**Kick-off: open-frame laser engraver**

Small sign and gift workshops want to engrave panels that don't fit a closed desktop machine. A supplier that equips these shops has asked us for an open-frame diode laser engraver with motorised height, a stop box and an air pump. It will sell the machine under its own name, and its customers will adjust and repair it themselves with hand tools.

What it must do:

- Field 700 x 460 mm. Work up to 45 mm thick lies on the bench, and the focus reaches everything from 3 mm sheet to the top of that. At least 40 mm of the height is motor-driven.
- At least 20 W of blue light on the work, with air blown at the cut.
- Tools of up to 0.7 kg on the supplier's own dovetail (30 mm wide, 60 degrees, 7 mm high), with a place for a second tool.
- Speeds: 1,000 mm/s across, 300 mm/s front to back, 10 mm/s in height.
- It runs from the supplier's 24 V, 120 W desktop unit, plug 5.5 x 2.5 mm. The pump may have its own supply.
- A key and a latching stop each take the power from motors and laser together.
- People lean on it: 200 N down on whatever spans the field, within 100 mm of its middle, and 100 N on whatever carries the moving leads.
- Room air of 10 to 30 °C, with smoke and dust, at full power for hours.
- Bench space of 1,200 x 750 mm at any position of the axes, not counting the pump and loose leads.
- 9 kg at most, pump included, so that one person can carry it.

We plan 1,500 a year. The works cost should stay under 400 euros with the pump and without the desktop supply. Processes and suppliers are open.

---

## What the numbers ask for

The heaviest head is the laser with its height drive, about 0.8 kg, plus a 0.7 kg tool. With the carriage that makes 1.7 kg moving across and about 5 kg moving front to back. These masses are estimates.

The frame stands loose on the bench. At 2 m/s² the bridge pushes it with 5 x 2 = 10 N against a weight of 64 N, which needs a friction coefficient of 0.16. I limit acceleration to that and give the frame four bench holes for anyone who wants more.

## Fitting 460 mm of travel into 750 mm of bench

| Choice | Option | Result |
|---|---|---|
| Depth travel | moving table | 460 of table + 460 of travel = 920 mm, too deep |
| | **moving bridge** | 464 of travel + 116 of side plate = 580 mm rails |
| Depth guide | two profile rails | accurate, but four more blocks and two machined beds |
| | **V wheels on the frame's own extrusions** | the frame is the guide; the cost aim decides |
| Cross guide | V wheels | the laser hangs about 65 mm ahead, and any wear tilts the beam |
| | **one 9 mm profile rail, two blocks** | takes that moment in steel |
| Depth drive | one motor | enough force (44 N), but needs an 880 mm shaft with bearings |
| | **two motors in step** | no shaft between the sides |
| Light | three 6 W diodes | 18 W, too little |
| | **four 6 W diodes** | 24 W, so the optics may lose 4 W |

The upper wheels stand 72 mm ahead of the beam's middle and 22.7 mm behind it, so the laser's weight falls between them. The depth motors sit inboard, which leaves the outer left face free for the main board and the drag chain.

Across, the stop plates leave 803 mm for a 97 mm carriage: 706 mm of travel.

## A bridge that people lean on

The beam is a 20 x 30 mm hollow extrusion with a solid top. A groove in that top seats the rail, and its front wall lines the rail up. Its second moment of area is about 30,000 mm⁴.

- Beam: 200 N at the middle gives 200 x 904 / 4 = 45,200 N mm, or 25 MPa. A 17 N head sags it 0.12 mm.
- One side carries up to 123 N of that push and about 33 N of weight, so about 160 N. The rear upper wheel takes three quarters, 120 N.
- Its 5 mm axle, 12 mm out from the plate, sees 120 x 12 / 12.3 = 117 MPa.

Rails and beam weigh about 2 kg. The same sections in steel would add 3.7 kg and take the machine past 9 kg.

## Force on each axis

The pulleys have 20 teeth of 2 mm, so one turn is 40 mm and the pitch radius is 6.37 mm.

| Axis | Needed | Holding | Expected at speed |
|---|---|---|---|
| Depth, 2 x 0.28 N m | 5 x 2 = 10 N plus friction | 88 N | 55 N |
| Across, 0.4 N m | 1.7 x 2 = 3.4 N plus friction | 63 N | 25 N |
| Height, 0.06 N m, 1 mm lead | 1.5 x 9.81 = 15 N | 94 N at 25 % efficiency | 55 N |

Steppers without encoders serve the cost aim. The cross belt's ends carry at most 30 N of tension plus 63 N at a stall, so ribs grip between the teeth.

## Height in two stages

The motor drives 45 mm. The laser also slides in its dovetail clamp by hand, down to 31 mm below its normal place. Doing it all by motor would lengthen the rods by those 31 mm. Two 5 mm rods run in ball bushings, and the motor's shaft is the screw. Its lead angle of about 3.4° is well under the friction angle of steel on brass, so the head stays up when the power goes. Two pins catch a loosened laser.

## Four beams through one lens

Each beam is 1.5 mm wide. Edge mirrors, staggered by 2 mm, turn all four down side by side: 3 x 2 + 1.5 = 7.5 mm, through an aperture of 8.6 mm. Diodes and mirrors share one copper holder, so they are aligned as a unit before they go into the body.

At 40 % efficiency, 24 W of light leaves 36 W of heat, and the driver adds 2 W. Two fans blow on crossed fins. At an estimated 1.6 W/K the body runs 24 K over the room, and the diodes about 8 K over the body. The controller cuts the beam at 60 °C.

A bonded cover and potted leads shut the optics off from smoke. The protective window comes out with the nozzle, once two screws have freed the shield round it.

## Power and leads

Key and stop button lie in series in the 24 V lead, ahead of everything on the machine. The laser draws about 65 W, which leaves about 55 W for motors and logic. Leads and air tube run through two drag chains, one beside the frame and one on a tray behind the beam.

## Making 1,500 a year

| Pieces | Material | Process | What it asks of the shape |
|---|---|---|---|
| Rails, beam, carriage, tool clamps, belt grips, laser back, shield, box base and lid | 6063 | extruded, sawn, drilled, some milled | one constant section |
| Cross members | 6063 angle | sawn, milled | upright lowered between the posts |
| Side, motor, idler and Z plates | 6061, 5 mm | laser-cut, drilled | flat, holes mostly square to the face |
| Z block, fork and guide, tensioners and sliders, laser body | 6061 | milled | inside corners to suit cutters |
| Wheels | acetal | turned | round |
| Nozzle, knob; Z nut | 6061; brass | turned | round |
| Diode holder | copper | milled | all diode seats bored from one side |
| Tray, brackets, support, covers | 5052 | laser-cut, most of them bent | one thickness each |
| Box caps | ABS | moulded | 1° of draft; the same cap at both ends |
| Boards | FR4 | etched, soldered | |

The cap is the only piece we have moulded. Motors, belts, profile rail, bearings, chains, fans, optics, switches and pump are bought.

## Building and mending it

The beam gets its dowels, rail, tray, cross drive and carriage first. Side plates with wheels and motors follow, then the main board and the height drive. The frame rails slide in between the wheels, the cross members close the frame, and small screws under the lower axles set the preload. Belts, stop box and chains come next. The laser slides in from above, held by two thumbscrews, and comes out the same way. Apart from the wiring inside laser and stop box, leads and air tube are laid last.

## Check against the brief

| Target | Verdict |
|---|---|
| Field 700 x 460 | met: 706 x 464 between stops |
| Work 45 mm thick | met: 54 mm under the lowest screw heads with the height axis fully down |
| Focus from 3 to 45 mm | met: 0.5 to 76 mm, partly by hand |
| 40 mm motorised | met: 45 mm |
| 20 W on the work | to be tested; 24 W at the diodes |
| 0.7 kg tools, dovetail, second place | dovetail met: 30 mm, 60°, 7 mm; one tool met: 15 N to lift against 55 N; second place missed for tools over 30 mm wide, the dovetail's own width, because of the laser's air elbow, which has to move; it is set by hand in height |
| Speeds | to be tested; at 2 m/s² a stroke must exceed 500 mm to touch 1,000 mm/s |
| 24 V, 120 W | to be tested with all motors running; plug met by a 5.5 x 2.5 mm socket |
| Key and stop | met; the pump, on its own supply, keeps blowing |
| 200 N on the bridge | met by calculation: 25 MPa in the beam against about 170, and 117 MPa in the axle, before preload, against about 235 for mild steel; wheel treads to be tested |
| 100 N on lead carriers | depth bracket met with 4 mm sheet: 100 x 58.5 / 51.2 = 114 MPa at its outer edge against about 190, where 3 mm would see 100 x 58 / 28.8 = 201 MPa; cross bracket and tray to be tested, the bracket because its two M2.5 screws see about 1 kN each, the tray because 1.5 mm sheet needs 100 x 35 / (0.375 x 190) = 49 mm of its bend to share the push, or else must be thicker |
| 30 °C room at full power | missed: 30 + 24 + 8 = 62 °C, so the beam cuts out; good to about 28 °C; fins and fans must carry 2 W/K, for 30 + 38 / 2 + 8 = 57 °C, which has to be tested and may make the laser heavier |
| 1,200 x 750 mm | met: 1,036 x 682, with the chain's loop at the rear stop |
| 9 kg | met: 7.6 kg, estimated |
| Air at the cut; smoke and dust for hours | to be tested |
| Adjusting and repair with hand tools | adjusting met with thumbscrews and hexagon keys; repair missed for diodes and mirrors, which are aligned in a fixture and sealed in; a complete aligned laser goes on sale with the machine as a spare, since that changes by hand, though one dead diode then costs a whole laser; whether that will do is for the buyer to say |
| 400 euros | not costed, which has to be done before release; wheels on the frame, open-loop motors and a single mould serve it |

Weak spots still open:

- Lost steps go unnoticed, as there are no encoders or home switches; does the buyer want them?
- At the right stop the laser passes the depth motor by less than 1 mm. An idler plate reaching 2 mm further in would widen that and still leave 704 mm of travel.
- The second tool's field lies about 53 mm to the left of the laser's, and a tool 30 mm wide meets the left depth motor about 13 mm before the stop, so its clamp or that motor has to move.

I don't accept an open beam with 24 W of blue light, so a black aluminium tube round the nozzle shields it down to 3.5 mm above the work. Light still gets out below that, so the machine comes with 450 nm goggles for everyone near it. There is no door interlock, and a laser safety assessment is still due.

To the buyer: the model that follows doesn't have the stronger cooling yet. That, the safety assessment and the open points above hold up its release. Your answers on the switches and the spare laser aren't in yet.

design.py (build123d, millimetres) builds the pieces and their assembly, and ends with product, the parts list, where each made piece names the folder of its shop programs. Part 1 of 4:

FILE: design.py
"""Open-frame diode laser engraver: 700 x 460 mm field, motorised Z, stop box and air pump."""
import math
from collections import namedtuple

from build123d import *


LEFT, RIGHT, FRONT, REAR, UP, DOWN = (-1, 0, 0), (1, 0, 0), (0, -1, 0), (0, 1, 0), (0, 0, 1), (0, 0, -1)
SIDES = (-1, 1)
CUT = Mode.SUBTRACT
PITCH = {2.5: 0.45, 3: 0.5, 4: 0.7, 5: 0.8, 6: 1}
CLEAR = {2.5: 2.9, 3: 3.4, 4: 4.5, 5: 5.5}
SINK = 2.24  # head of an ISO 10642 screw over its thread
DOWEL_D, DOWEL_LONG, DOWEL_SHORT, DOWEL_SET, DOWEL_TIGHT, DOWEL_PLAY = 2.5, 10, 6, 6, 0.02, 0.03

# Where the axes stand
GANTRY_Y, HEAD_X = 98, 45

# V-slot extrusions 20 x 30, for rails and beam
BAR_W, BAR_H = 20, 30
SLOT = [(4, 0), (3.2, 0.8), (3.2, 1.8), (5.5, 1.8), (5.5, 3.2), (3.2, 5.5)]  # half width, depth
PORT_Z, PORT_D, PORT_THREAD = 6, 4.2, 13
GROOVE_Z, GROOVE_W, GROOVE_DEPTH = 9, 1, 0.4
VOID = [(4, 6.9), (8.3, 6.9), (8.3, 11.2), (6.7, 11.2), (4, 8.5)]

# Frame
RAIL_X, RAIL_LEN, RAIL_Z = 440, 580, 43
RAIL_TOP = RAIL_Z + BAR_H / 2
FRAME_W, MEMBER_H, MEMBER_T, FOOT_W, FOOT_T = 920, 30, 4, 28, 3
POST_W, POST_H, POST_R = 32, 62, 6
FOOT_HOLE_PITCH, FOOT_HOLES, FOOT_HOLE_Y, BENCH_HOLE_X = 45, 19, 14, 453

# Belts: GT2, 6 wide, on pulleys of 20 teeth
BELT_W, BELT_T, BELT_PITCH, PULLEY_TEETH = 6, 1.4, 2, 20
PULLEY_D, PULLEY_RIM, PULLEY_FACE, PULLEY_FLANGE, PULLEY_HUB = 12.2, 16, 7, 1.5, 7.5
DEGREES_PER_MM = 360 / (BELT_PITCH * PULLEY_TEETH)
CLAMP_PITCH, CLAMP_SIZE, CLAMP_GROOVE = 15, (20.6, 12, 4.5), 6.6
# At every belt end ribs stand between the teeth; five teeth bear 150 N, against 30 N of tension and 63 N at a stall
RIB_H, RIB_GAP, BELT_ROOM, CLAMP_RIBS, RIB_W = 0.55, 1.5, 1.3, 6, 6.5
BEND_R, ANCHOR_FOOT = 5, RAIL_Z - 6.5  # no loaded belt bends tighter than round an idler

# Wheels
Wheel = namedtuple("Wheel", "d seat bearing_w ring z ys")
TREAD_W, SHIM_T, SHIM_D = 6, 1, 7
AXLE_D, AXLE_LEN, AXLE_HEAD, AXLE_THREAD = 5, 22, (9.5, 1.3), 10
SEAT_TIGHT, BEARING_PLAY, WHEEL_PRELOAD = 0.08, 0.02, 0.06
TOP_WHEEL_D, BEAM_ROOM = 24, 0.7  # the rear top wheels run clear of the beam, and of the posts at the rear stop
TOP_WHEEL = Wheel(TOP_WHEEL_D, 16, 5, 8.5, RAIL_TOP + 11 - WHEEL_PRELOAD, (-72, (BAR_W + TOP_WHEEL_D) / 2 + BEAM_ROOM))
LOW_WHEEL = Wheel(15, 10, 4, 7.4, RAIL_TOP - BAR_H - 6.5 + WHEEL_PRELOAD, (-70, 20))
WHEEL_SPACER = 6.5
Y_BELT_Z = TOP_WHEEL.z - TOP_WHEEL.d / 2 - BELT_T / 2
BELT_SLOT = (9, 2)

# Y belt tensioner
TENS_W, TENS_D, TENS_Z = 22, 16, (23, 60)
POCKET_W, POCKET_D, POCKET_Z, POCKET_R = 9, 13, (27, 58), 2.1
ROLLER_Y, ROLLER_PIN = -8.3, 3
ROLLER_W, ROLLER_RING = 4, 5.2  # the belt turns down over two 623 bearings
SLIDER_W, SLIDER_Y, SLIDER_H, SLIDER_Z, SIGHT_D = 8.8, (-16, -3.2), 9, 36.5, 3
TEETH_Y = ROLLER_Y - BEND_R  # where the tips of the belt's teeth hang
GRIP_W, GRIP_T, GRIP_LIP, GRIP_RIBS = 5.4, 1.3, (1.2, 1.5), 5  # the jaw goes in with the belt, whose pull seats its lip under the slider
SLIT_W, SLIT_Y, PULL_Y, LOCK_Y = 7.2, (TEETH_Y - BELT_ROOM, TEETH_Y + GRIP_T), -8.5, -10.7
THUMB_HEAD, THUMB_SHORT, THUMB_LONG = (7, 5), 8, 20

# Gantry: y counts from the beam's middle
BEAM_LEN, BEAM_Z = 904, 82
BEAM_TOP, BEAM_END = BEAM_Z + BAR_H / 2, BEAM_LEN / 2
BEAM_DOWEL_AT = [(a * 6.5, 10.5) for a in SIDES]  # they set each side plate square to the guide rail's bed
PLATE_T, PLATE_FRONT, PLATE_REAR, PLATE_FOOT = 5, -83, 33, 12
PLATE_OUT = BEAM_END + PLATE_T
SIDE_PLATE = [(PLATE_FRONT, PLATE_FOOT, 2), (-58, PLATE_FOOT, 3), (-53, 16, 6), (3, 16, 6), (8, PLATE_FOOT, 3), (PLATE_REAR, PLATE_FOOT, 2),
              (PLATE_REAR, BEAM_TOP, 2), (-11, BEAM_TOP, 5.5), (-17, 104, 3), (-59, 104, 3), (-59, 78, 5.5), (-77, 78, 3), (PLATE_FRONT, 72, 3)]
AXLE_SLOT, SHAFT_HOLE = (7.1, 5.3), 10
PRELOAD_LEN = 10

# NEMA 17 face: 42.3 square, M3 on 31, pilot 22, shaft 5
MOTOR_W, MOTOR_PITCH, PILOT_D, PILOT_H, SHAFT_D, SHAFT_LEN, SHAFT_FLAT = 42.3, 31, 22, 2, 5, 22, 2
MOTOR_HOLES = [(a * MOTOR_PITCH / 2, b * MOTOR_PITCH / 2) for b in SIDES for a in SIDES]
Y_MOTOR_LEN, X_MOTOR_LEN, MOTOR_SPACER, MOTOR_SCREW = 34, 38, 21, 30
Y_MOTOR_Y, Y_MOTOR_Z = -38, 83
IDLER_D, IDLER_FLANGE, IDLER_W, X_IDLER_RIM = 10, 11.5, 9, 18
PLUG, PLUG_TIGHT, PLUG_BACK, SOCKET_H = (14, 4.5, 7), 0.06, 5, 2

# X axis; MGN9 rail: 9 x 6.5, M3 at 20; MGN9C block: 20 x 28.9, 10 high, M3 on 15 x 10
GUIDE_LEN, GUIDE_W, GUIDE_H, GUIDE_PITCH, GUIDE_SEAT = 820, 9, 6.5, 20, 3
BED_W, BED_DEPTH, BED_THREAD = GUIDE_W + 0.2, 1, 6.6  # the beam's top is solid, with a groove that seats the rail and whose front wall lines it up
GUIDE_Z = BEAM_TOP - BED_DEPTH
GUIDE_HOLES = [GUIDE_PITCH * k for k in range(-20, 21)]
BLOCK_LEN, BLOCK_W, BLOCK_H, BLOCK_THREAD, BLOCK_XS = 28.9, 20, 10, 3, (-54, 4)
BLOCK_HOLES = [(a * 5, b * 7.5) for a in SIDES for b in SIDES]
X_BELT_Z, X_MOTOR_X, X_IDLER_X = 117, -429, 420
X_PLATE_W, X_PLATE_FOOT, X_PLATE_SCREWS = 44, 72, (-11, 11)
FACE_Y = -BAR_W / 2 - PLATE_T  # front of the plates on the beam

# X idler: x from the beam's right end, z from its top
IDLER_AT = (X_IDLER_X - BEAM_END, X_BELT_Z - BEAM_TOP)
FORK_X, FORK_Z, FORK_GAP, FORK_ROOT = (-40, -9), (10.5, 28), 10, -21
HOLDER_X, HOLDER_REAR, HOLDER_TOP, HOLDER_WALL = (-26, 0), 14, 26, 4
IDLER_PLATE_X = -56
IDLER_PLATE = [(IDLER_PLATE_X, -25, 2), (0, -25, 2), (0, HOLDER_TOP, 2), (HOLDER_X[0], HOLDER_TOP, 2), (HOLDER_X[0], 7, 5.5), (IDLER_PLATE_X, 7, 1)]
IDLER_PLATE_SCREWS, HOLDER_SCREWS, FORK_LOCK, FORK_LOCK_SLOT = (-46, -12), [(-19, 6), (-6, 6)], (-13, 15.5), (9, 3.6)

# Carriage: x counts from the laser's middle
CAR_X, CAR_FRONT, CAR_T, CAR_REAR, CAR_Z = (-70, 27), -15.5, 5, 12, (100, 135)
CAR_FLOOR = (GUIDE_Z + BLOCK_H, X_BELT_Z - PULLEY_D / 2 - BELT_T)
BELT_CLAMP_XS, BRACKET_SCREWS = (-32, -18), (-58, -44)

# Tool clamps: 60 degree dovetail, 30 wide
DOVE_W, DOVE_LAND, DOVE_H, DOVE_ANGLE, DOVE_PLAY = 30, 1, 7, 60, 0.15
JAW_W, JAW_BASE, JAW_D, JAW_SCREW_Y = 40, 6, 12, -9.3
SPARE_X, SPARE_Z, SPARE_H = -58, 120.5, 29
SPARE_PITCH, SPARE_PORTS = 16, (-10, 10)
SPARE_HOLES = [(a * SPARE_PITCH / 2, b * SPARE_PITCH / 2) for a in SIDES for b in SIDES]
SPARE_THUMBS, CLAMP_SCREW_HEAD, CLAMP_SCREW_LEN = (-7, 7), (12, 8), 16
TOOL_THUMBS = (24, 52)  # on the left, where their heads stand clear of the laser and miss the Y motors

# Z axis: y from the screw
Z_AXIS_Y, Z_BLOCK, Z_DOWN, Z_UP = -24.5, (44, 18, 28), 10, 35
Z_BLOCK_Z = CAR_Z[1] - Z_BLOCK[2]
Z_BLOCK_HOLES = [(a * 7.25, z) for a in SIDES for z in (9, 23)]
Z_BLOCK_DOWEL_AT = [(a * 7.25, 16) for a in SIDES]  # they set the Z axis plumb
ROD_X, ROD_D, BUSH_D, BUSH_PLAY = 15, 5, 10, 0.02  # the bushings slip into their seats, and their retaining compound sets with the rods in them
LEAD_D, LEAD = 6, 1
NUT_D, NUT_LEN, NUT_FLANGE, NUT_TIGHT = 9, 14, (11.8, 2), 0.05
Z_CLAMP_Z, Z_CLAMP_H, Z_CLAMP_Y = Z_BLOCK_Z - Z_UP, Z_BLOCK[2] + Z_DOWN + Z_UP, -10
Z_PLATE_FRONT, Z_TOP_REAR, Z_FOOT_REAR = -15.5, 15.5, 8.5
Z_END_SCREWS = [(a * 17, -12.8) for a in SIDES]
Z_WINDOW, Z_WINDOW_AT, Z_PORT_D, Z_PORT_AT, Z_NOTCH = (24, 5), [(a * 8, 52) for a in SIDES], 4, [(a * 6, 31) for a in SIDES], (12, 18, 3.2)
# NEMA 11 face: 28 square, M2.5 on 23, pilot 22
Z_MOTOR_W, Z_MOTOR_LEN, Z_MOTOR_HOLES = 28, 28, [(a * 11.5, b * 11.5) for a in SIDES for b in SIDES]
Z_SOCKET, Z_TERMINAL_T = (5, 18.5), 1
KNOB_D, KNOB_H, KNOB_GAP, RING_BORE, RING_CORD, RING_ZS, RING_GROOVE, RING_SEAT = 13, 11, 1, 11, 1.5, (2.2, 8.8), 2, 11.3

# Laser: origin at the foot of its front face
LASER_W, LASER_D, LASER_H, LASER_Z, BACK_T = 54, 32, 108, 72, 3
FAN_W, FAN_T, FAN_EAR, FAN_ZS = 50, 10, 5, (27, 81)  # 50 mm fan, holes on 40
FAN_HOLES = [(a * 20, b * 20) for a in SIDES for b in SIDES]
# 36 W from the diodes and 2 W from the driver leave through 27,000 mm2 of fins at 1.6 W/K: in a room of 25 C the body has 49 C, the diodes 57 C
FIN_GAP, FIN_PITCH, FIN_DEPTH, FIN_GAPS = 2, 3.5, 10, 8
FIN_AT = [(k - (FIN_GAPS - 1) / 2) * FIN_PITCH for k in range(FIN_GAPS)]
BACK_GAP, BACK_PITCH, BACK_GAPS, BACK_DEPTH = 1.5, 3, 8, 4
BACK_SCREWS, SHIELD_SCREWS = [(a * 23.4, z) for a in SIDES for z in (14, 98)], [(13.5, z) for z in (3.5, 10.5)]
# The shield, a 50 x 25 x 2 tube, ends 3.5 over the focus; with the laser at its lowest it clears the front member's foot by 1. A tab on its left takes the screws
SHIELD_T, SHIELD_X, SHIELD_Y, SHIELD_Z, SHIELD_LIP, SHIELD_TAB = 2, (-LASER_W / 2 - 2, 21), (9.5, 34.5), (-27, 13.5), 2, 17
STOP_PIN_X, STOP_PIN_Z = 17.5, 105.25  # two pins land on the tool clamp, so a loosened laser can't drop
# Two rooms: the optics' is shut by a bonded cover and a potted lead notch; only the driver's is open to the socket, the lamp and the fans' leads
ROOM_W, ROOM_FLOOR, ROOM_R, OPTICS_Z, DRIVER_ROOM_Z = 42, 16, 4.2, (17, 70.5), (73.5, 105)
REBATE_W, REBATE_FLOOR, COVER_PLAY = 1.5, 30.4, 0.15
NOTCH_X, NOTCH_W, NOTCH_FLOOR, LEAD_WIRE, LEAD_PITCH = 12, 8, 27.4, 1.5, 2.3
LEAD_Y, LEAD_XS = (NOTCH_FLOOR + REBATE_FLOOR) / 2, [NOTCH_X + k * LEAD_PITCH for k in (1, 0, -1)]  # anode, cathode, thermistor
BEAM_X, BEAM_Y = -5, 22
NOZZLE_THREAD, NOZZLE_PITCH, NOZZLE_SCREWED = 14, 1, 6
NOZZLE_D, NOZZLE_BARREL, NOZZLE_LEN, NOZZLE_TIP, NOZZLE_BORE, ORIFICE, NOZZLE_RELIEF = 16, 11, 18, 4.6, 9, 3, (12.4, 2)
# The nozzle's neck presses the window against an O-ring: unscrewed, it lets the window out. The air runs round the neck and in by its ports
NECK_D, NECK_PORT, THROAT, AIR_Z = 11, 2.5, (5, 15), 8
WINDOW_Z, WINDOW_D, WINDOW_T, SEAL_BORE, SEAL_CORD, SEAL_ROOM = 10.5, 12.7, 1, 10, 1.5, 1.2
SEAL_SEAT = WINDOW_Z + WINDOW_T + SEAL_ROOM
LENS_D, LENS_T, LENS_SEAT, FOCAL, APERTURE = 10, 3, 16, 45, 8.6  # the focus lies 12.5 under the nozzle
DIODE_D, DIODE_LEN, DIODE_EXIT, DIODE_ZS = 9, 12, 4.5, [27 + 11 * k for k in range(4)]
# The copper holder carries diodes and mirrors as one optical bench; it lies on thermal paste, on two dowels, and is screwed from between the fins
COPPER_X, COPPER_Z, COPPER_T, LEDGE_X, LEDGE_T = (3, 16.5), (17.5, 69.5), 12, -15, 3.5
COPPER_SCREWS, COPPER_DOWELS, SCREW_WELL = [(10.5, 20), (10.5, 67), (-10.5, 41)], [(-12, 20.5), (-12, 66.5)], 5.2
PROBE_AT, PROBE_D, PROBE_LEN = (5.5, 67), 2, 6  # the thermistor, beside the top diode
# Each beam is round, 1.5 across, and has 2 of mirror; the four make a fan 7.5 wide at the lens
MIRROR, MIRROR_H, MIRROR_SEAT, BEAM_D, BEAM_STEP = 4, 10, (5.8, 1.5), 1.5, 2
MIRROR_TIPS = [(BEAM_X + (k - 1) * BEAM_STEP, z + BEAM_STEP / 2) for k, z in enumerate(DIODE_ZS)]
DRIVER, DRIVER_Z, DRIVER_HOLES, DRIVER_LIFT, DRIVER_BOSS = (40, 30), sum(DRIVER_ROOM_Z) / 2, [(-16.5, 0), (16.5, 0)], 2, 3.2
DRIVER_PAD, DRIVER_PAD_Y = (24, 12, 2.5), -2.5  # the driver gives its heat to the body
DIODE_SOCKET, PROBE_SOCKET, FAN_SOCKETS = (-2.5, -10.9), (-13, -12), [(-15.8, a * 6.6) for a in SIDES]
SOCKET_SLOT, SOCKET_Y, LAMP_X = (20, 7), 22.7, 13.5
FAN_LEAD, FAN_LEAD_D = (22.8, FAN_ZS[1]), 5.2  # the fans' plugs, 4 x 2.8, pass through it

# Main board and its cover: x toward the machine's front, y up
PCB_T, BOARD, BOARD_AT, BOARD_LIFT, COVER_T = 1.6, (118, 37), (-25, 45), 4, 1.5
STANDOFF_FLATS, STANDOFF_MALE, STANDOFF_FEMALE = 4, 4, 3.2
BOARD_HOLES = [(a * 55.5, b * 15) for a in SIDES for b in SIDES]
BUTTON_AT, CAN_AT, USB_X, JACK_X = (26.5, -4.5), (-48.5, -1), 28, 43.5
LASER_SOCKET, MOTOR_SOCKETS = (-43.5, 14.5), [(13 - 14.5 * k, 14.5) for k in range(4)]  # left Y, right Y, X, Z
LOW_SOCKETS, AXIS_SOCKET = [(-46.5 + 10 * k, -14) for k in range(6)], (16.5, -14.5)
COVER = [(-59, -18.5, 2), (-51, -18.5), (-51, -11, 1), (25, -11, 1), (25, -18.5), (59, -18.5, 2), (59, 18.5, 2), (51, 18.5), (51, 1, 1), (20, 1, 1),
         (20, 10.5, 1), (-51, 10.5, 1), (-51, 18.5), (-59, 18.5, 2)]
DRIVER_Y, GAP_PAD = 2.5, (50, 5, 3.5)  # the stepper drivers give their heat to the cover
COVER_WINDOWS = [(BUTTON_AT, 7.5), (CAN_AT, 10)]

# Drag chains 10 x 20, 15 x 27 outside, least bend radius 18; to roll to the far stops with a link to spare, Y needs a length of 745 and X of 672
CHAIN_W, CHAIN_H, CHAIN_ROOM, CHAIN_FLOOR, LINK, CHAIN_SCREWS = 27, 15, (20, 10), 2, 20, (5, 14)
Chain = namedtuple("Chain", "fixed moving links floor top across")
Y_CHAIN = Chain(-264, GANTRY_Y + 17, 38, 2, 136, -504)
X_CHAIN = Chain(-210, HEAD_X - 62, 34, 75, 176, 31)

# Folded sheet: middle lines of the sections
SHEET_T, TRAY_T, BRACKET_T, BRACKET_R, CORNER_R = 2, 1.5, 3, 4, 2
TRAY_X, TRAY_SCREWS, TRAY_SPARE = (-408, 425), [-399 + 135 * k for k in range(7)], (45, 385)
TRAY = [(BAR_W / 2 + TRAY_T / 2, 89), (BAR_W / 2 + TRAY_T / 2, X_CHAIN.floor - TRAY_T / 2), (46, X_CHAIN.floor - TRAY_T / 2)]
X_BRACKET_X, X_BRACKET_SPARE, MIDDLE = (-69, -38), (154, 164), BRACKET_T / 2
X_BRACKET = [(CAR_FRONT - 2, CAR_Z[1] + MIDDLE), (CAR_REAR, CAR_Z[1] + MIDDLE), (CAR_REAR, X_CHAIN.top + MIDDLE), (46, X_CHAIN.top + MIDDLE)]
Y_BRACKET_Y, Y_BRACKET_LIP, Y_BRACKET_SPARE = (10, 36), 5, (-482, -472)
Y_BRACKET_T, Y_BRACKET_R = 4, 6  # 100 N on its outer edge would bend a sheet of 3
Y_BRACKET_LEG, Y_BRACKET_TOP = -PLATE_OUT - Y_BRACKET_T / 2, Y_CHAIN.top + Y_BRACKET_T / 2
Y_BRACKET = [(Y_BRACKET_LEG, 80), (Y_BRACKET_LEG, Y_BRACKET_TOP), (-515.5, Y_BRACKET_TOP), (-515.5, 120)]
LIP_ROOT, LIP_END = Y_BRACKET[2][0] + Y_BRACKET_T / 2 + Y_BRACKET_R + 1, Y_BRACKET[2][0] - Y_BRACKET_T / 2
Y_BRACKET_SCREWS = [(16, 89), (28, 89)]
SUPPORT_Y, TAB_W, SUPPORT_ARCH, SUPPORT_SPARE = (-265, -134), 35, 26, -480
SUPPORT = [(-572, 1), (-RAIL_X + BAR_W / 2 + 1, 1), (-RAIL_X + BAR_W / 2 + 1, 56)]
SUPPORT_SCREWS, STUD_LEN = (-250, -152), 10

# Stop box: origin in its middle
BOX_W, BOX_LEN, BOX_WALL, BOX_R, BOX_SEAM, BOX_AT = 45, 112, 2, 3, 11, (-551.5, -202)
BOX_PORTS, BOX_PORT_D, BOX_GROOVES = [(a * 18, b * 18) for a in SIDES for b in SIDES], 2.3, (14, 16.5)
CAP_H, CAP_FLOOR, CAP_RECESS, CAP_BOSS, CAP_HOLE, DRAFT = 8, 2, 6.2, 13, 12.2, 1
SWITCH_D, SWITCH_BEZEL, SWITCH_DEPTH, SWITCH_PITCH = 16, 19, 24, 33  # 16 mm panel switches
KEY_H, STOP_STROKE = 11, 2.5
OUTLET_PLUG, OUTLET_AT = (9, 7.3, 4.2), (-538, -327)  # a spare lead with the switched 24 V ends in a plug on the bench

# Air pump and sample panel
PUMP_AT, PUMP_BASE, PUMP_SHELL, PUMP_HEAD_Z, PUMP_OUTLET_Z = (-629, 63), (76, 110, 55), (76, 70, 50), 73, 27
PANEL, PANEL_Y = (796, 316, 15), -50
# Drops cut in the panel: x, y, length (negative: curled the other way), angle
DROPS = [
    (-383, -112, 22, 90), (-382, -138, -23, 80), (-382, -53, 30, 90), (-379, 64, 29, 110), (-379, 119, -22, 130), (-370, 87, 36, 300), (-365, 4, 58, 30),
    (-361, -130, 36, 300), (-361, 41, 57, 210), (-359, 127, 38, 140), (-347, -84, 77, 30), (-346, 88, 36, 120), (-340, -27, 76, 200), (-340, 140, 27, 20),
    (-335, -130, 36, 120), (-326, 108, 58, 280), (-323, 7, 36, 330), (-319, 46, 37, 20), (-312, -115, 37, 30), (-312, -90, 36, 210), (-308, 137, 33, 320),
    (-301, 18, 36, 150), (-294, -59, 36, 350), (-290, 95, 58, 100), (-287, 41, 36, 310), (-283, -11, 37, 350), (-281, -136, -44, 350), (-279, 139, 31, 130),
    (-274, -35, 36, 170), (-265, -98, 58, 10), (-260, 9, 36, 160), (-260, 42, 36, 120), (-257, 113, 37, 340), (-251, -63, 58, 190), (-242, 67, 76, 330),
    (-238, -23, 36, 260), (-237, 128, 37, 160), (-225, 20, 57, 270), (-224, -128, 69, 150), (-216, -38, 36, 90), (-212, -96, 36, 10), (-201, -71, 36, 180),
    (-200, 131, 36, 90), (-195, 89, 76, 150), (-192, 2, 57, 90), (-186, -112, 36, 270), (-185, 41, 36, 280), (-174, -40, 36, 340), (-170, 124, 36, 280),
    (-163, -126, 36, 100), (-158, 31, 35, 100), (-156, -23, 36, 150), (-151, -85, 57, 350), (-146, 116, 36, 100), (-143, 66, 57, 260), (-140, -4, 36, 300),
    (-138, -118, 36, 300), (-126, -57, 58, 170), (-114, -5, 37, 120), (-114, 38, 58, 80), (-114, 116, 77, 250), (-112, -124, 36, 120), (-97, -97, 36, 330),
    (-84, -37, 57, 280), (-82, 5, 36, 10), (-79, 77, 76, 70), (-77, -81, 37, 160), (-75, -124, 58, 200), (-75, 31, 36, 190), (-49, 114, 37, 320),
    (-47, -50, 56, 100), (-40, -99, 36, 320), (-38, -143, 26, 340), (-32, 44, 57, 10), (-31, -8, 76, 320), (-25, 125, 37, 140), (-23, 86, 57, 200),
    (-20, -128, 36, 170), (-17, -91, 36, 140), (-7, -60, 37, 330), (-2, 137, 31, 300), (10, 46, 36, 330), (15, 98, 37, 290), (17, -37, 36, 150),
    (20, 7, 75, 140), (29, -87, 76, 210), (33, 60, 37, 150), (38, -133, -64, 210), (41, 91, 37, 100), (51, -54, 26, 290), (58, 33, 37, 0),
    (64, 5, 36, 220), (68, -22, 36, 30), (71, 57, 36, 180), (76, -56, 35, 110), (81, -111, 36, 20), (88, -87, 36, 200), (90, 95, 59, 90),
    (92, -136, 36, 310), (96, 24, 36, 340), (106, -60, 37, 310), (111, -19, 58, 0), (114, 133, 57, 330), (116, 44, 36, 170), (119, 96, 36, 240),
    (120, -95, 36, 300), (121, -133, 37, 130), (131, -55, 36, 130), (131, 73, 36, 60), (136, 13, 57, 170), (143, -97, 35, 120), (153, 49, 36, 260),
    (153, 91, 37, 310), (154, -39, 37, 10), (158, -133, 50, 300), (161, -14, 36, 190), (176, -76, 56, 10), (176, 30, 36, 80), (178, 90, 37, 130),
    (192, -40, 56, 200), (194, 56, 36, 340), (197, -130, 54, 130), (197, -6, 36, 300), (198, 114, 37, 350), (213, 73, 36, 160), (213, 134, 37, 170),
    (221, 26, 58, 340), (222, -96, 76, 300), (223, -8, 36, 110), (226, 97, 37, 280), (235, -40, 36, 250), (245, -138, 36, 180), (247, 132, 45, 280),
    (251, -60, 26, 70), (251, 90, 37, 110), (256, 46, 57, 160), (271, -105, 76, 110), (271, -11, 76, 350), (278, 113, 58, 90), (282, -52, 57, 270),
    (286, 65, 37, 340), (301, -132, 32, 260), (306, 80, 37, 160), (311, 24, 75, 160), (313, -76, 57, 90), (319, -34, 37, 0), (319, 111, 76, 300),
    (323, -141, -21, 130), (329, -122, 36, 340), (332, -12, 37, 180), (334, 54, 30, 340), (335, -57, 36, 260), (348, -108, 36, 160), (353, -76, 37, 70),
    (354, 69, 37, 160), (367, -16, 56, 290), (367, 28, -54, 170), (369, 110, 73, 110), (370, -137, 47, 170), (372, -59, 34, 310), (373, 140, -35, 190),
    (378, -105, 34, 220), (379, 57, -26, 230)]

# From stop to stop Y has 464 and X 706; the field of 700 x 460 keeps 2 or more from each stop, and ends behind the front member's foot
Y_RANGE = (-RAIL_LEN / 2 - PLATE_FRONT - GANTRY_Y, RAIL_LEN / 2 - PLATE_REAR - GANTRY_Y)
X_RANGE = (X_MOTOR_X + X_PLATE_W / 2 - CAR_X[0] - HEAD_X, BEAM_END + IDLER_PLATE_X - CAR_X[1] - HEAD_X)
# By hand, from the stop pins to out of the clamp. On the pins and with Z down the focus is on the bench, and the laser still clears the front member
TOOL_RANGE = (Z_CLAMP_Z + Z_CLAMP_H - LASER_Z - STOP_PIN_Z + DOWEL_D / 2, Z_CLAMP_Z + Z_CLAMP_H + 2 - LASER_Z)

# Holes: depth is the full diameter's, thread the tapped length; tip is "open", "point" or "flat"
Bore = namedtuple("Bore", "at way d depth tip tap thread pitch sink ream", defaults=("open", 0, 0, 0, 0, False))
REAM_SHORT = 0.6  # a reamer stops so far before the drill's cone


def pilot(h):
    return round(h.d - 0.2, 1) if h.ream else h.d


def clearance(at, way, screw, depth, sunk=False):
    return Bore(at, way, CLEAR[screw], depth, sink=round(SINK * screw, 2) if sunk else 0)


def tapped(at, way, screw, thread, blind=False):
    pitch = PITCH[screw]
    return Bore(at, way, round(screw - pitch, 2), thread + 2 * pitch * blind, "point" if blind else "open", screw, thread, pitch)


def reamed(at, way, d, depth, lead_in=0.3, tip="open"):
    return Bore(at, way, d, depth, tip, sink=lead_in and round(d + 2 * lead_in, 1), ream=True)


def dowel_seat(at, way, depth, tip="point"):
    return reamed(at, way, DOWEL_D - DOWEL_TIGHT, depth, tip=tip)


def dowel_hole(at, way, depth):
    return reamed(at, way, DOWEL_D + DOWEL_PLAY, depth)


RAIL_HOLES, BEAM_HOLES = ([tapped(tuple(-v * length / 2 for v in way[:2]) + (s * PORT_Z,), way, 5, PORT_THREAD) for way in ways for s in SIDES]
                          for length, ways in ((RAIL_LEN, (REAR, FRONT)), (BEAM_LEN, (RIGHT, LEFT))))
BEAM_DOWELS = [dowel_seat((s * BEAM_END, y, z), (-s, 0, 0), DOWEL_SET) for s in SIDES for y, z in BEAM_DOWEL_AT]
BED_HOLES = [tapped((x, 0, GUIDE_Z - BEAM_Z), DOWN, 3, BED_THREAD) for x in GUIDE_HOLES[1::2]]
MEMBER_HOLES = [
    *[clearance((s * RAIL_X, -MEMBER_T, RAIL_Z + k * PORT_Z), REAR, 5, MEMBER_T, sunk=True) for s in SIDES for k in SIDES],
    *[tapped((s * RAIL_X + k * CLAMP_PITCH / 2, -MEMBER_T, RAIL_Z), REAR, 3, MEMBER_T) for s in SIDES for k in SIDES],
    *[clearance((x, FOOT_HOLE_Y, FOOT_T), DOWN, 3, FOOT_T)
      for x in (-BENCH_HOLE_X, *[(k - FOOT_HOLES // 2) * FOOT_HOLE_PITCH for k in range(FOOT_HOLES)], BENCH_HOLE_X)]]
ROLLER_Z = Y_BELT_Z - BELT_T / 2 - BEND_R
TENSIONER_HOLES = [
    *[clearance((s * CLAMP_PITCH / 2, -TENS_D, RAIL_Z), REAR, 3, TENS_D) for s in SIDES],
    clearance((0, PULL_Y, TENS_Z[0]), UP, 3, POCKET_Z[0] - TENS_Z[0]),
    tapped((TENS_W / 2, LOCK_Y, SLIDER_Z), LEFT, 3, (TENS_W - POCKET_W) / 2),
    reamed((TENS_W / 2, ROLLER_Y, ROLLER_Z), LEFT, ROLLER_PIN - DOWEL_TIGHT, TENS_W)]
SLIDER_HOLES = [tapped((0, PULL_Y, SLIDER_H / 2), DOWN, 3, SLIDER_H), Bore((0, SLIDER_Y[0], 0), REAR, SIGHT_D, SLIT_Y[0] - SLIDER_Y[0])]
ANCHOR_HOLES = [clearance((s * CLAMP_PITCH / 2, 0, RAIL_Z), REAR, 3, BEND_R + RIB_H) for s in SIDES]
BELT_CLAMP_HOLES = [clearance((s * CLAMP_PITCH / 2, 0, CLAMP_SIZE[2]), DOWN, 3, CLAMP_SIZE[2]) for s in SIDES]
SIDE_PLATE_HOLES = [
    *[clearance((PLATE_T, 0, BEAM_Z + s * PORT_Z), LEFT, 5, PLATE_T) for s in SIDES],
    *[clearance((PLATE_T, Y_MOTOR_Y + a, Y_MOTOR_Z + b), LEFT, 3, PLATE_T) for a, b in MOTOR_HOLES],
    Bore((PLATE_T, Y_MOTOR_Y, Y_MOTOR_Z), LEFT, SHAFT_HOLE, PLATE_T),
    *[dowel_hole((PLATE_T, y, BEAM_Z + z), LEFT, PLATE_T) for y, z in BEAM_DOWEL_AT],
    *[Bore((PLATE_T, y, TOP_WHEEL.z), LEFT, AXLE_SLOT[1], PLATE_T) for y in TOP_WHEEL.ys],
    *[tapped((PLATE_T, BOARD_AT[0] - x, BOARD_AT[1] + y), LEFT, 2.5, PLATE_T) for x, y in BOARD_HOLES],
    *[tapped((PLATE_T, y, z), LEFT, 3, PLATE_T) for y, z in Y_BRACKET_SCREWS],
    *[tapped((PLATE_T / 2, y, PLATE_FOOT), UP, 2.5, LOW_WHEEL.z - PLATE_FOOT - AXLE_D / 2) for y in LOW_WHEEL.ys]]
MOTOR_PLATE_HOLES = [*[clearance((x, 0, z), REAR, 3, PLATE_T, sunk=True) for x, z in MOTOR_HOLES],
                     *[clearance((x, 0, BEAM_Z - X_BELT_Z), REAR, 4, PLATE_T, sunk=True) for x in X_PLATE_SCREWS]]
IDLER_PLATE_HOLES = [*[clearance((x, FACE_Y, -BAR_H / 2), REAR, 4, PLATE_T, sunk=True) for x in IDLER_PLATE_SCREWS],
                     *[clearance((x, FACE_Y, z), REAR, 3, PLATE_T, sunk=True) for x, z in HOLDER_SCREWS]]
HOLDER_HOLES = [*[tapped((x, -BAR_W / 2, z), REAR, 3, 6.5, blind=True) for x, z in HOLDER_SCREWS],
                clearance((HOLDER_X[1], 0, IDLER_AT[1]), LEFT, 3, HOLDER_WALL)]
CHEEK = (BAR_W - FORK_GAP) / 2
FORK_HOLES = [Bore((IDLER_AT[0], -BAR_W / 2, IDLER_AT[1]), REAR, 3.1, CHEEK), tapped((IDLER_AT[0], BAR_W / 2, IDLER_AT[1]), FRONT, 3, CHEEK),
              tapped((FORK_LOCK[0], -BAR_W / 2, FORK_LOCK[1]), REAR, 3, 6.5, blind=True), tapped((FORK_X[1], 0, IDLER_AT[1]), LEFT, 3, FORK_X[1] - FORK_ROOT)]
CAR_FLOOR_T = CAR_FLOOR[1] - CAR_FLOOR[0]
CARRIAGE_HOLES = [
    *[clearance((x + a, b, CAR_FLOOR[0]), UP, 3, CAR_FLOOR_T) for x in BLOCK_XS for a, b in BLOCK_HOLES],
    *[tapped((x, s * CLAMP_PITCH / 2, CAR_FLOOR[0]), UP, 3, CAR_FLOOR_T) for x in BELT_CLAMP_XS for s in SIDES],
    *[clearance((x, CAR_FRONT, Z_BLOCK_Z + z), REAR, 3, CAR_T) for x, z in Z_BLOCK_HOLES],
    *[dowel_hole((x, CAR_FRONT, Z_BLOCK_Z + z), REAR, CAR_T) for x, z in Z_BLOCK_DOWEL_AT],
    *[tapped((SPARE_X + (k - 0.5) * SPARE_PITCH, CAR_FRONT, SPARE_Z + s * SPARE_PITCH / 2), REAR, 3, CAR_T) for k in range(3) for s in SIDES],
    *[tapped((x, CAR_FRONT + CAR_T / 2, CAR_Z[1]), DOWN, 2.5, 6, blind=True) for x in BRACKET_SCREWS]]
LIP_W = 7
SPARE_CLAMP_HOLES = [*[clearance((x, -JAW_BASE, z), REAR, 3, JAW_BASE, sunk=True) for x, z in SPARE_HOLES],
                     *[tapped((-JAW_W / 2, JAW_SCREW_Y, z), RIGHT, 3, LIP_W + 1) for z in SPARE_THUMBS],
                     *[Bore((0, -JAW_BASE, z), REAR, 2.5, JAW_BASE) for z in SPARE_PORTS]]
TOOL_CLAMP_PORTS = [Bore((x, 0, z), FRONT, Z_PORT_D, JAW_BASE) for x, z in Z_PORT_AT]
TOOL_CLAMP_HOLES = [*[tapped((-JAW_W / 2, JAW_SCREW_Y, z), RIGHT, 3, LIP_W + 1) for z in TOOL_THUMBS],
                    *[tapped((x, y - Z_CLAMP_Y, z), way, 3, 6.5, blind=True) for z, way in ((0, UP), (Z_CLAMP_H, DOWN)) for x, y in Z_END_SCREWS]]
Z_BLOCK_BORES = [*[reamed((s * ROD_X, 0, Z_BLOCK[2]), DOWN, BUSH_D + BUSH_PLAY, Z_BLOCK[2]) for s in SIDES], reamed((0, 0, Z_BLOCK[2]), DOWN, NUT_D, Z_BLOCK[2], 0),
                 Bore((0, 0, Z_BLOCK[2]), DOWN, NUT_FLANGE[0] + 0.2, NUT_FLANGE[1], "flat"),
                 *[tapped((x, Z_BLOCK[1] / 2, z), FRONT, 3, 6, blind=True) for x, z in Z_BLOCK_HOLES]]
Z_BLOCK_DOWELS = [dowel_seat((x, Z_BLOCK[1] / 2, z), FRONT, DOWEL_SET) for x, z in Z_BLOCK_DOWEL_AT]
Z_TOP_HOLES = [*[reamed((s * ROD_X, 0, 0), UP, ROD_D - 0.03, PLATE_T) for s in SIDES], *[clearance((x, y, 0), UP, 3, PLATE_T) for x, y in Z_END_SCREWS],
               *[clearance((x, y, 0), UP, 2.5, PLATE_T, sunk=True) for x, y in Z_MOTOR_HOLES]]
Z_FOOT_HOLES = [*[reamed((s * ROD_X, 0, PLATE_T), DOWN, ROD_D + 0.03, PLATE_T) for s in SIDES], *[clearance((x, y, 0), UP, 3, PLATE_T) for x, y in Z_END_SCREWS],
                Bore((0, 0, PLATE_T), DOWN, LEAD_D + 1, PLATE_T)]
KNOB_HOLES = [tapped((KNOB_D / 2, 0, KNOB_H / 2), LEFT, 3, (KNOB_D - SHAFT_D) / 2 + 0.6)]
LASER_HOLES = [
    *[tapped((x, 0, zc + z), REAR, 3, 6, blind=True) for zc in FAN_ZS for x, z in FAN_HOLES],
    *[Bore((x, 0, z), REAR, SCREW_WELL, FIN_DEPTH, "flat") for x, z in COPPER_SCREWS],
    *[clearance((x, ROOM_FLOOR, z), FRONT, 2.5, ROOM_FLOOR - FIN_DEPTH) for x, z in COPPER_SCREWS],
    *[tapped((x, LASER_D, z), FRONT, 2.5, 6, blind=True) for x, z in BACK_SCREWS],
    *[tapped((x, ROOM_FLOOR + DRIVER_LIFT, DRIVER_Z + y), FRONT, 2.5, 5.2, blind=True) for x, y in DRIVER_HOLES],
    Bore((BEAM_X, BEAM_Y, 0), UP, APERTURE, OPTICS_Z[0]),
    Bore((BEAM_X, BEAM_Y, 0), UP, LENS_D + 0.1, LENS_SEAT, "flat"),
    Bore((BEAM_X, BEAM_Y, 0), UP, NOZZLE_THREAD - NOZZLE_PITCH, SEAL_SEAT, "flat", NOZZLE_THREAD, NOZZLE_SCREWED + 1.5, NOZZLE_PITCH),
    Bore((-LASER_W / 2, BEAM_Y, AIR_Z), RIGHT, 4.2, LASER_W / 2 + BEAM_X - 5, "open", 5, 6, PITCH[5]),
    *[tapped((-LASER_W / 2, y, z), RIGHT, 2.5, 5, blind=True) for y, z in SHIELD_SCREWS],
    Bore((LAMP_X, SOCKET_Y, LASER_H), DOWN, 2.5, LASER_H - DRIVER_ROOM_Z[1])]
FAN_LEAD_HOLES = [Bore((FAN_LEAD[0], LASER_D, FAN_LEAD[1]), FRONT, FAN_LEAD_D, LASER_D)]
LASER_DOWELS = [dowel_seat((x, ROOM_FLOOR, z), FRONT, DOWEL_SHORT / 2) for x, z in COPPER_DOWELS]
SHIELD_HOLES = [clearance((SHIELD_X[0], y, z), RIGHT, 2.5, SHIELD_T) for y, z in SHIELD_SCREWS]
BACK_HOLES = [clearance((x, LASER_D + BACK_T, z), FRONT, 2.5, BACK_T, sunk=True) for x, z in BACK_SCREWS]
BACK_PINS = [dowel_seat((s * STOP_PIN_X, LASER_D + BACK_T, STOP_PIN_Z), FRONT, BACK_T, "open") for s in SIDES]
COPPER_HOLES = [*[reamed((COPPER_X[1], BEAM_Y, z), LEFT, DIODE_D - 0.03, DIODE_LEN, tip="flat") for z in DIODE_ZS],
                *[Bore((COPPER_X[1], BEAM_Y, z), LEFT, DIODE_EXIT, COPPER_X[1] - COPPER_X[0]) for z in DIODE_ZS],
                *[Bore((x - MIRROR / 2, ROOM_FLOOR + LEDGE_T, z - MIRROR / 2), FRONT, *MIRROR_SEAT, "flat") for x, z in MIRROR_TIPS],
                Bore((PROBE_AT[0], ROOM_FLOOR + COPPER_T, PROBE_AT[1]), FRONT, PROBE_D + 0.1, PROBE_LEN, "point"),
                *[dowel_hole((x, ROOM_FLOOR, z), REAR, LEDGE_T) for x, z in COPPER_DOWELS],
                *[tapped((x, ROOM_FLOOR, z), REAR, 2.5, 5 if x > COPPER_X[0] else LEDGE_T, blind=x > COPPER_X[0]) for x, z in COPPER_SCREWS]]
NOZZLE_BORES = [Bore((0, 0, WINDOW_Z), DOWN, d, WINDOW_Z + depth, "point") for d, depth in ((NOZZLE_BORE, NOZZLE_BARREL), THROAT)]
NOZZLE_PORTS = [Bore(tuple(-v * NECK_D / 2 for v in way[:2]) + (AIR_Z,), way, NECK_PORT, NECK_D) for way in (RIGHT, REAR)]
TRAY_HOLES = [*[clearance((x, BAR_W / 2, BEAM_Z), REAR, 4, TRAY_T) for x in TRAY_SCREWS],
              *[clearance((x + s, X_CHAIN.across, X_CHAIN.floor), DOWN, 3, TRAY_T) for x in (*TRAY_SPARE, X_CHAIN.fixed) for s in CHAIN_SCREWS]]
X_BRACKET_HOLES = [*[clearance((x, CAR_FRONT + CAR_T / 2, CAR_Z[1]), UP, 2.5, BRACKET_T) for x in BRACKET_SCREWS],
                   *[clearance((sum(X_BRACKET_X) / 2, CAR_REAR - MIDDLE, z), REAR, 3, BRACKET_T) for z in X_BRACKET_SPARE],
                   *[clearance((X_CHAIN.moving - HEAD_X + s, X_CHAIN.across, X_CHAIN.top), UP, 3, BRACKET_T) for s in CHAIN_SCREWS]]
Y_BRACKET_HOLES = [*[clearance((-PLATE_OUT, y, z), LEFT, 3, Y_BRACKET_T) for y, z in Y_BRACKET_SCREWS],
                   *[clearance((x, sum(Y_BRACKET_Y) / 2, Y_CHAIN.top), UP, 3, Y_BRACKET_T) for x in Y_BRACKET_SPARE],
                   *[clearance((Y_CHAIN.across, Y_CHAIN.moving - GANTRY_Y + s, Y_CHAIN.top), UP, 3, Y_BRACKET_T) for s in CHAIN_SCREWS]]
STUDS = [*[(Y_CHAIN.across, Y_CHAIN.fixed + s, 0) for s in CHAIN_SCREWS], *[(BOX_AT[0], y, 0) for y in SUPPORT_SCREWS]]
SUPPORT_HOLES = [*[clearance((SUPPORT[1][0] - 1, y, RAIL_Z), RIGHT, 4, SHEET_T) for y in SUPPORT_SCREWS],
                 *[clearance((SUPPORT_SPARE, y, 0), UP, 4, SHEET_T) for y in SUPPORT_SCREWS],
                 *[Bore(at, UP, 3, SHEET_T) for at in STUDS]]
BOX_BASE_HOLES = [clearance((0, y - BOX_AT[1], -BOX_W / 2), UP, 3, BOX_WALL) for y in SUPPORT_SCREWS]
BOX_LID_HOLES = [Bore((0, k * SWITCH_PITCH, BOX_W / 2), DOWN, SWITCH_D + 0.2, BOX_WALL) for k in (-1, 0, 1)]


# ---------------------------------------------------------------- features

def facing(point, way, across=None):
    """The place whose z points that way."""
    return Plane(point, x_dir=across, z_dir=way).location


def block(xs, ys, zs, mode=Mode.ADD):
    with Locations((min(xs), min(ys), min(zs))):
        Box(*(max(v) - min(v) for v in (xs, ys, zs)), align=Align.MIN, mode=mode)


def rod(point, way, d, length, mode=Mode.ADD):
    with Locations(facing(point, way)):
        Cylinder(d / 2, length, align=(Align.CENTER, Align.CENTER, Align.MIN), mode=mode)


def cone(point, way, d0, d1, length, mode=Mode.ADD):
    with Locations(facing(point, way)):
        Cone(d0 / 2, d1 / 2, length, align=(Align.CENTER, Align.CENTER, Align.MIN), mode=mode)


def span(width, middle=0):
    return middle - width / 2, middle + width / 2

def drill(holes):
    for h in holes:
        rod(h.at, h.way, h.d, h.depth, CUT)
        if h.tip == "point":
            d, depth = pilot(h), h.depth + REAM_SHORT * h.ream
            if h.ream:
                rod(h.at, h.way, d, depth, CUT)
            cone(Vector(h.at) + Vector(h.way) * depth, h.way, d, 0, 0.3 * d, CUT)
        if h.tap:
            rod(h.at, h.way, h.tap, h.thread, CUT)
        if h.sink:
            cone(h.at, h.way, h.sink, h.d, (h.sink - h.d) / 2, CUT)


def outline(points, plane=Plane.XY):
    """A face through the corners; a third number rounds that corner."""
    with BuildSketch(plane) as sketch:
        Polygon(*[p[:2] for p in points], align=None)
        for x, y, *r in points:
            if r and r[0]:
                fillet(sketch.vertices().sort_by_distance((x, y, 0))[0], r[0])
    return sketch.sketch


def rectangle(xs, ys, r=0):
    return [(xs[0], ys[0], r), (xs[1], ys[0], r), (xs[1], ys[1], r), (xs[0], ys[1], r)]


def slot(middle, size, plane=Plane.XY, angle=0):
    with BuildSketch(plane) as sketch:
        with Locations(middle):
            SlotOverall(*size, rotation=angle)
    return sketch.sketch


def hexagon(flats, z=0):
    with BuildSketch(Plane.XY.offset(z)) as sketch:
        RegularPolygon(flats / 2, 6, major_radius=False)
    return sketch.sketch


def band(path, t, inner=None):
    """Corners of a strip t thick round a middle line; a third number, or inner, is the radius inside that bend."""
    ways = [(Vector(*b[:2]) - Vector(*a[:2])).normalized() for a, b in zip(path, path[1:])]
    edges = {-1: [], 1: []}
    for p, a, b in zip(path, ways[:1] + ways, ways + ways[-1:]):
        turn, out = a.cross(b).Z, Vector(0, 0, 1).cross(a + b) / (1 + a.dot(b))
        for s in SIDES:
            corner = Vector(*p[:2]) + out * (s * t / 2)
            edges[s].append((corner.X, corner.Y, abs(turn) > 1e-6 and (p[2] if p[2:] else inner) + t * (s * turn < 0)))
    return edges[-1] + edges[1][::-1]


def turned(profile):
    """A profile of (radius, z), revolved."""
    revolve(outline(profile, Plane.XZ), Axis.Z)


def at_y(y):
    return Plane.XZ.offset(-y)


# ---------------------------------------------------------------- frame

def bar_section(plane, bed=False):
    """With bed, the top is solid, and the guide rail's groove takes the place of its slot."""
    notch = [*SLOT, *[(-w, d) for w, d in SLOT[::-1]]]
    with BuildSketch(plane) as sketch:
        Rectangle(BAR_W, BAR_H)
        for s in SIDES:
            cut = rectangle(span(BED_W), (0, BED_DEPTH)) if bed and s > 0 else notch
            add(outline([(w, s * (BAR_H / 2 - d)) for w, d, *_ in cut]), mode=CUT)
            add(outline([(s * (BAR_W / 2 - d), w) for w, d in notch]), mode=CUT)
            for k in (-1,) if bed else SIDES:
                add(outline([(s * x, k * z, 0.5) for x, z in VOID]), mode=CUT)
        with GridLocations(BAR_W, 2 * GROOVE_Z, 2, 2):
            Rectangle(2 * GROOVE_DEPTH, GROOVE_W, mode=CUT)
        with GridLocations(0, 2 * PORT_Z, 1, 2):
            Circle(PORT_D / 2, mode=CUT)
    return sketch.sketch


def make_y_rail():
    with BuildPart() as rail:
        extrude(bar_section(Plane.XZ), RAIL_LEN / 2, both=True)
        drill(RAIL_HOLES)
    return rail.part


def make_beam():
    with BuildPart() as beam:
        extrude(bar_section(Plane.YZ, bed=True), BEAM_END, both=True)
        drill(BEAM_HOLES + BEAM_DOWELS + BED_HOLES)
    return beam.part


def member_section():
    return outline([(-MEMBER_T, 0), (FOOT_W - MEMBER_T, 0), (FOOT_W - MEMBER_T, FOOT_T), (0, FOOT_T, 1), (0, POST_H), (-MEMBER_T, POST_H)], Plane.YZ)


def member_opening(over=0):
    x = FRAME_W / 2 - POST_W
    return outline([(-x, MEMBER_H, POST_R), (x, MEMBER_H, POST_R), (x, POST_H + over), (-x, POST_H + over)], at_y(-MEMBER_T))


def belt_slots():
    return [slot((s * RAIL_X, Y_BELT_Z), BELT_SLOT, at_y(-MEMBER_T)) for s in SIDES]


def make_cross_member():
    with BuildPart() as member:
        extrude(member_section(), FRAME_W / 2, both=True)
        for opening in (member_opening(), *belt_slots()):
            extrude(opening, MEMBER_T, dir=REAR, mode=CUT)
        drill(MEMBER_HOLES)
    return member.part


def tensioner_outline():
    return outline(rectangle(span(TENS_W), TENS_Z, 1), at_y(-TENS_D))


def tensioner_pocket():
    return outline(rectangle(span(POCKET_W), POCKET_Z, POCKET_R), at_y(-TENS_D))


def tensioner_slot():
    return slot((0, Y_BELT_Z), (BELT_W + 2, BELT_SLOT[1]), at_y(0))


def make_tensioner():
    with BuildPart() as body:
        extrude(tensioner_outline(), TENS_D, dir=REAR)
        extrude(tensioner_pocket(), POCKET_D, dir=REAR, mode=CUT)
        extrude(tensioner_slot(), TENS_D - POCKET_D, dir=FRONT, mode=CUT)
        drill(TENSIONER_HOLES)
    return body.part


def slider_outline():
    return outline(rectangle(span(SLIDER_W), SLIDER_Y, 0.5))


def slider_slit():
    return outline(rectangle(span(SLIT_W), SLIT_Y, 1.05))


def make_slider():
    with BuildPart() as slider:
        extrude(slider_outline(), SLIDER_H / 2, both=True)
        extrude(slider_slit(), SLIDER_H / 2, both=True, mode=CUT)
        drill(SLIDER_HOLES)
    return slider.part


def ribbed(corners, y, z, ribs):
    """A section with the gaps of a row of ribs cut into it; y and z give the middle of the row of gaps."""
    with BuildSketch(Plane.YZ) as sketch:
        add(outline(corners))
        with Locations((y, z)), GridLocations(0, BELT_PITCH, 1, ribs + 1):
            Circle(RIB_GAP / 2, mode=CUT)
    return sketch.sketch


def belt_jaw_section():
    crest, back, top = TEETH_Y - RIB_H, SLIT_Y[1], SLIDER_H / 2
    toe, foot = back + GRIP_LIP[0], -top - GRIP_LIP[1]
    return ribbed([(crest, foot), (toe, foot), (toe, -top), (back, -top), (back, top), (crest, top)], TEETH_Y - RIB_GAP / 2, top - GRIP_RIBS * BELT_PITCH / 2, GRIP_RIBS)


def make_belt_jaw():
    with BuildPart() as jaw:
        extrude(belt_jaw_section(), GRIP_W / 2, both=True)
    return jaw.part


def belt_anchor_section():
    """Behind a rear post: a round nose takes the belt down onto the ribs."""
    crest, ribs_top, top = BEND_R + RIB_H, RAIL_Z + CLAMP_RIBS * BELT_PITCH / 2, Y_BELT_Z - BELT_T / 2
    corners = [(0, ANCHOR_FOOT), (crest, ANCHOR_FOOT), (crest, ribs_top), (BEND_R, ribs_top), (BEND_R, top, BEND_R - 0.1), (0, top)]
    return ribbed(corners, BEND_R + RIB_GAP / 2, RAIL_Z, CLAMP_RIBS)


def make_belt_anchor():
    with BuildPart() as anchor:
        extrude(belt_anchor_section(), CLAMP_SIZE[0] / 2, both=True)
        drill(ANCHOR_HOLES)
    return anchor.part


def belt_clamp_section():
    w, h, groove = CLAMP_SIZE[0] / 2, CLAMP_SIZE[2], CLAMP_GROOVE / 2
    half = [(groove, BELT_ROOM - RIB_H), (groove, 0), (w, 0, 0.4), (w, h, 0.4)]
    return outline(half + [(-x, *rest) for x, *rest in half[::-1]], Plane.XZ)


CLAMP_GAPS = [(k - (CLAMP_RIBS - 1) / 2) * BELT_PITCH for k in range(CLAMP_RIBS)]


def make_belt_clamp():
    with BuildPart() as gap:
        revolve(slot((0, 0), (RIB_W, RIB_GAP)) & outline(rectangle(span(RIB_W), (0, RIB_GAP))), Axis.X)
    with BuildPart() as clamp:
        extrude(belt_clamp_section(), CLAMP_SIZE[1] / 2, both=True)
        with Locations(*[(0, y, BELT_ROOM - RIB_GAP / 2) for y in CLAMP_GAPS]):
            add(gap.part, mode=CUT)
        drill(BELT_CLAMP_HOLES)
    return clamp.part


def make_y_belt():
    """The run in the rail's slot, from the tail under the tensioner to the tail behind the rear post. Only the teeth that are gripped are drawn"""
    post = RAIL_LEN / 2 + MEMBER_T
    front, rear = TEETH_Y - BELT_T / 2 - post, post + BEND_R + BELT_T / 2
    back = rear + CLAMP_SIZE[2] + 1.5
    path = [(-post - 29, 1), (-post - 20, 26, 2), (front, 29.2, 1), (front, Y_BELT_Z, BEND_R), (rear, Y_BELT_Z, BEND_R), (rear, RAIL_Z - 10, 2), (back, RAIL_Z - 10, 2), (back, 69)]
    with BuildPart() as belt:
        extrude(outline(band(path, BELT_T), Plane.YZ), BELT_W / 2, both=True)
        for ribs in (Pos(0, -post, SLIDER_Z) * belt_jaw_section(), Pos(0, post, 0) * belt_anchor_section()):
            extrude(ribs, BELT_W / 2, both=True, mode=CUT)
    return belt.part


def make_y_loop():
    """The same belt where it climbs from the wheels under the idlers and over the pulley; this loop travels with the gantry."""
    h = BELT_T / 2
    wheels = [(Vector(TOP_WHEEL.ys[0], TOP_WHEEL.z), TOP_WHEEL.d / 2 + h), (Vector(Y_MOTOR_Y, Y_MOTOR_Z) + Vector(*MOTOR_HOLES[0]), IDLER_D / 2 + h),
              (Vector(Y_MOTOR_Y, Y_MOTOR_Z), -PULLEY_D / 2 - h), (Vector(Y_MOTOR_Y, Y_MOTOR_Z) + Vector(*MOTOR_HOLES[1]), IDLER_D / 2 + h),
              (Vector(TOP_WHEEL.ys[1], TOP_WHEEL.z), TOP_WHEEL.d / 2 + h)]
    runs = []
    for (a, ra), (b, rb) in zip(wheels, wheels[1:]):
        way = (b - a).normalized().rotate(Axis.Z, math.degrees(math.asin((ra - rb) / (b - a).length)))
        left = Vector(0, 0, 1).cross(way)
        runs.append((a - left * ra, b - left * rb, way))
    path = [tuple(runs[0][0])[:2]]
    for (_, end, way), (start, _, onward), (_, r) in zip(runs, runs[1:], wheels[1:]):
        corner = end + way * ((start - end).cross(onward).Z / way.cross(onward).Z)
        path.append((corner.X, corner.Y, abs(r) - h))
    with BuildPart() as loop:
        extrude(outline(band(path + [tuple(runs[-1][1])[:2]], BELT_T), Plane.YZ), BELT_W / 2, both=True)
        block(span(BAR_W), (PLATE_FRONT, PLATE_REAR), (RAIL_Z, Y_BELT_Z + h), CUT)
    return loop.part


# ---------------------------------------------------------------- gantry

def axle_slots():
    return [slot((y, LOW_WHEEL.z), AXLE_SLOT, Plane.YZ, 90) for y in LOW_WHEEL.ys]


def make_side_plate():
    with BuildPart() as plate:
        extrude(outline(SIDE_PLATE, Plane.YZ), PLATE_T, dir=RIGHT)
        for opening in axle_slots():
            extrude(opening, PLATE_T, dir=RIGHT, mode=CUT)
        drill(SIDE_PLATE_HOLES)
    return plate.part


def wheel_half(wheel):
    return wheel.bearing_w + SHIM_T / 2


def wheel_profile(wheel):
    """Half of a wheel, from the web outward and over the tread: radius, z."""
    half, seat = wheel_half(wheel), (wheel.seat - SEAT_TIGHT) / 2
    return [(seat - 1, SHIM_T / 2), (seat, SHIM_T / 2), (seat, half - 0.3), (seat + 0.3, half), (wheel.d / 2 - half + TREAD_W / 2, half), (wheel.d / 2, TREAD_W / 2)]


def make_wheel(wheel):
    with BuildPart() as tyre:
        turned(wheel_profile(wheel) + [(r, -z) for r, z in wheel_profile(wheel)[::-1]])
    return tyre.part


def make_top_wheel():
    return make_wheel(TOP_WHEEL)


def make_low_wheel():
    return make_wheel(LOW_WHEEL)


def motor_plate_face():
    with BuildSketch(Plane.XZ) as sketch:
        add(outline(rectangle(span(X_PLATE_W), (X_PLATE_FOOT - X_BELT_Z, 21), 3)))
        Circle(PILOT_D / 2, mode=CUT)
    return sketch.sketch


def make_motor_plate():
    with BuildPart() as plate:
        extrude(motor_plate_face(), PLATE_T, dir=REAR)
        drill(MOTOR_PLATE_HOLES)
    return plate.part


def idler_plate_face():
    with BuildSketch(at_y(FACE_Y)) as sketch:
        add(outline(IDLER_PLATE))
        add(slot(FORK_LOCK, FORK_LOCK_SLOT), mode=CUT)
    return sketch.sketch


def make_idler_plate():
    with BuildPart() as plate:
        extrude(idler_plate_face(), PLATE_T, dir=REAR)
        drill(IDLER_PLATE_HOLES)
    return plate.part


def holder_outline():
    return outline(rectangle(HOLDER_X, (-BAR_W / 2, HOLDER_REAR), 1))


def holder_pocket():
    y = BAR_W / 2 + 0.1
    return outline([(HOLDER_X[0] - 5, -y - 5), (-HOLDER_WALL, -y - 5), (-HOLDER_WALL, y, 4.2), (HOLDER_X[0] - 5, y)], Plane.XY.offset(FORK_Z[0]))


def make_fork_guide():
    with BuildPart() as guide:
        extrude(holder_outline(), HOLDER_TOP, dir=UP)
        extrude(holder_pocket(), HOLDER_TOP - FORK_Z[0], dir=UP, mode=CUT)
        drill(HOLDER_HOLES)
    return guide.part


def fork_outline():
    y, g = BAR_W / 2, FORK_GAP / 2
    return outline([(FORK_X[0], -y, 1), (FORK_X[1], -y, 1), (FORK_X[1], y, 1), (FORK_X[0], y, 1), (FORK_X[0], g, 1), (FORK_ROOT, g, 3.2), (FORK_ROOT, -g, 3.2),
                    (FORK_X[0], -g, 1)], Plane.XY.offset(FORK_Z[0]))


def make_idler_fork():
    with BuildPart() as fork:
        extrude(fork_outline(), FORK_Z[1] - FORK_Z[0], dir=UP)
        drill(FORK_HOLES)
    return fork.part


def make_x_belt():
    """An open belt with an end under each clamp of the carriage. Drawn closed, teeth left off"""
    with BuildPart() as belt:
        with BuildSketch(Plane.XZ):
            SlotCenterToCenter(X_IDLER_X - X_MOTOR_X, PULLEY_D + 2 * BELT_T)
            SlotCenterToCenter(X_IDLER_X - X_MOTOR_X, PULLEY_D, mode=CUT)
        extrude(amount=BELT_W / 2, both=True)
    return belt.part


def board_face(size, r, holes):
    with BuildSketch() as sketch:
        RectangleRounded(*size, r)
        with Locations(*holes):
            Circle(2.7 / 2, mode=CUT)
    return sketch.sketch


def make_main_board():
    with BuildPart() as board:
        extrude(board_face(BOARD, 2, BOARD_HOLES), PCB_T)
        rod((JACK_X, BOARD[1] / 2 - 3, 0), UP, 1.6, PCB_T, CUT)  # the jack's peg
    return board.part


def cover_face():
    with BuildSketch() as sketch:
        add(outline(COVER))
        for place, d in COVER_WINDOWS + [(p, CLEAR[2.5]) for p in BOARD_HOLES]:
            with Locations(place):
                Circle(d / 2, mode=CUT)
    return sketch.sketch
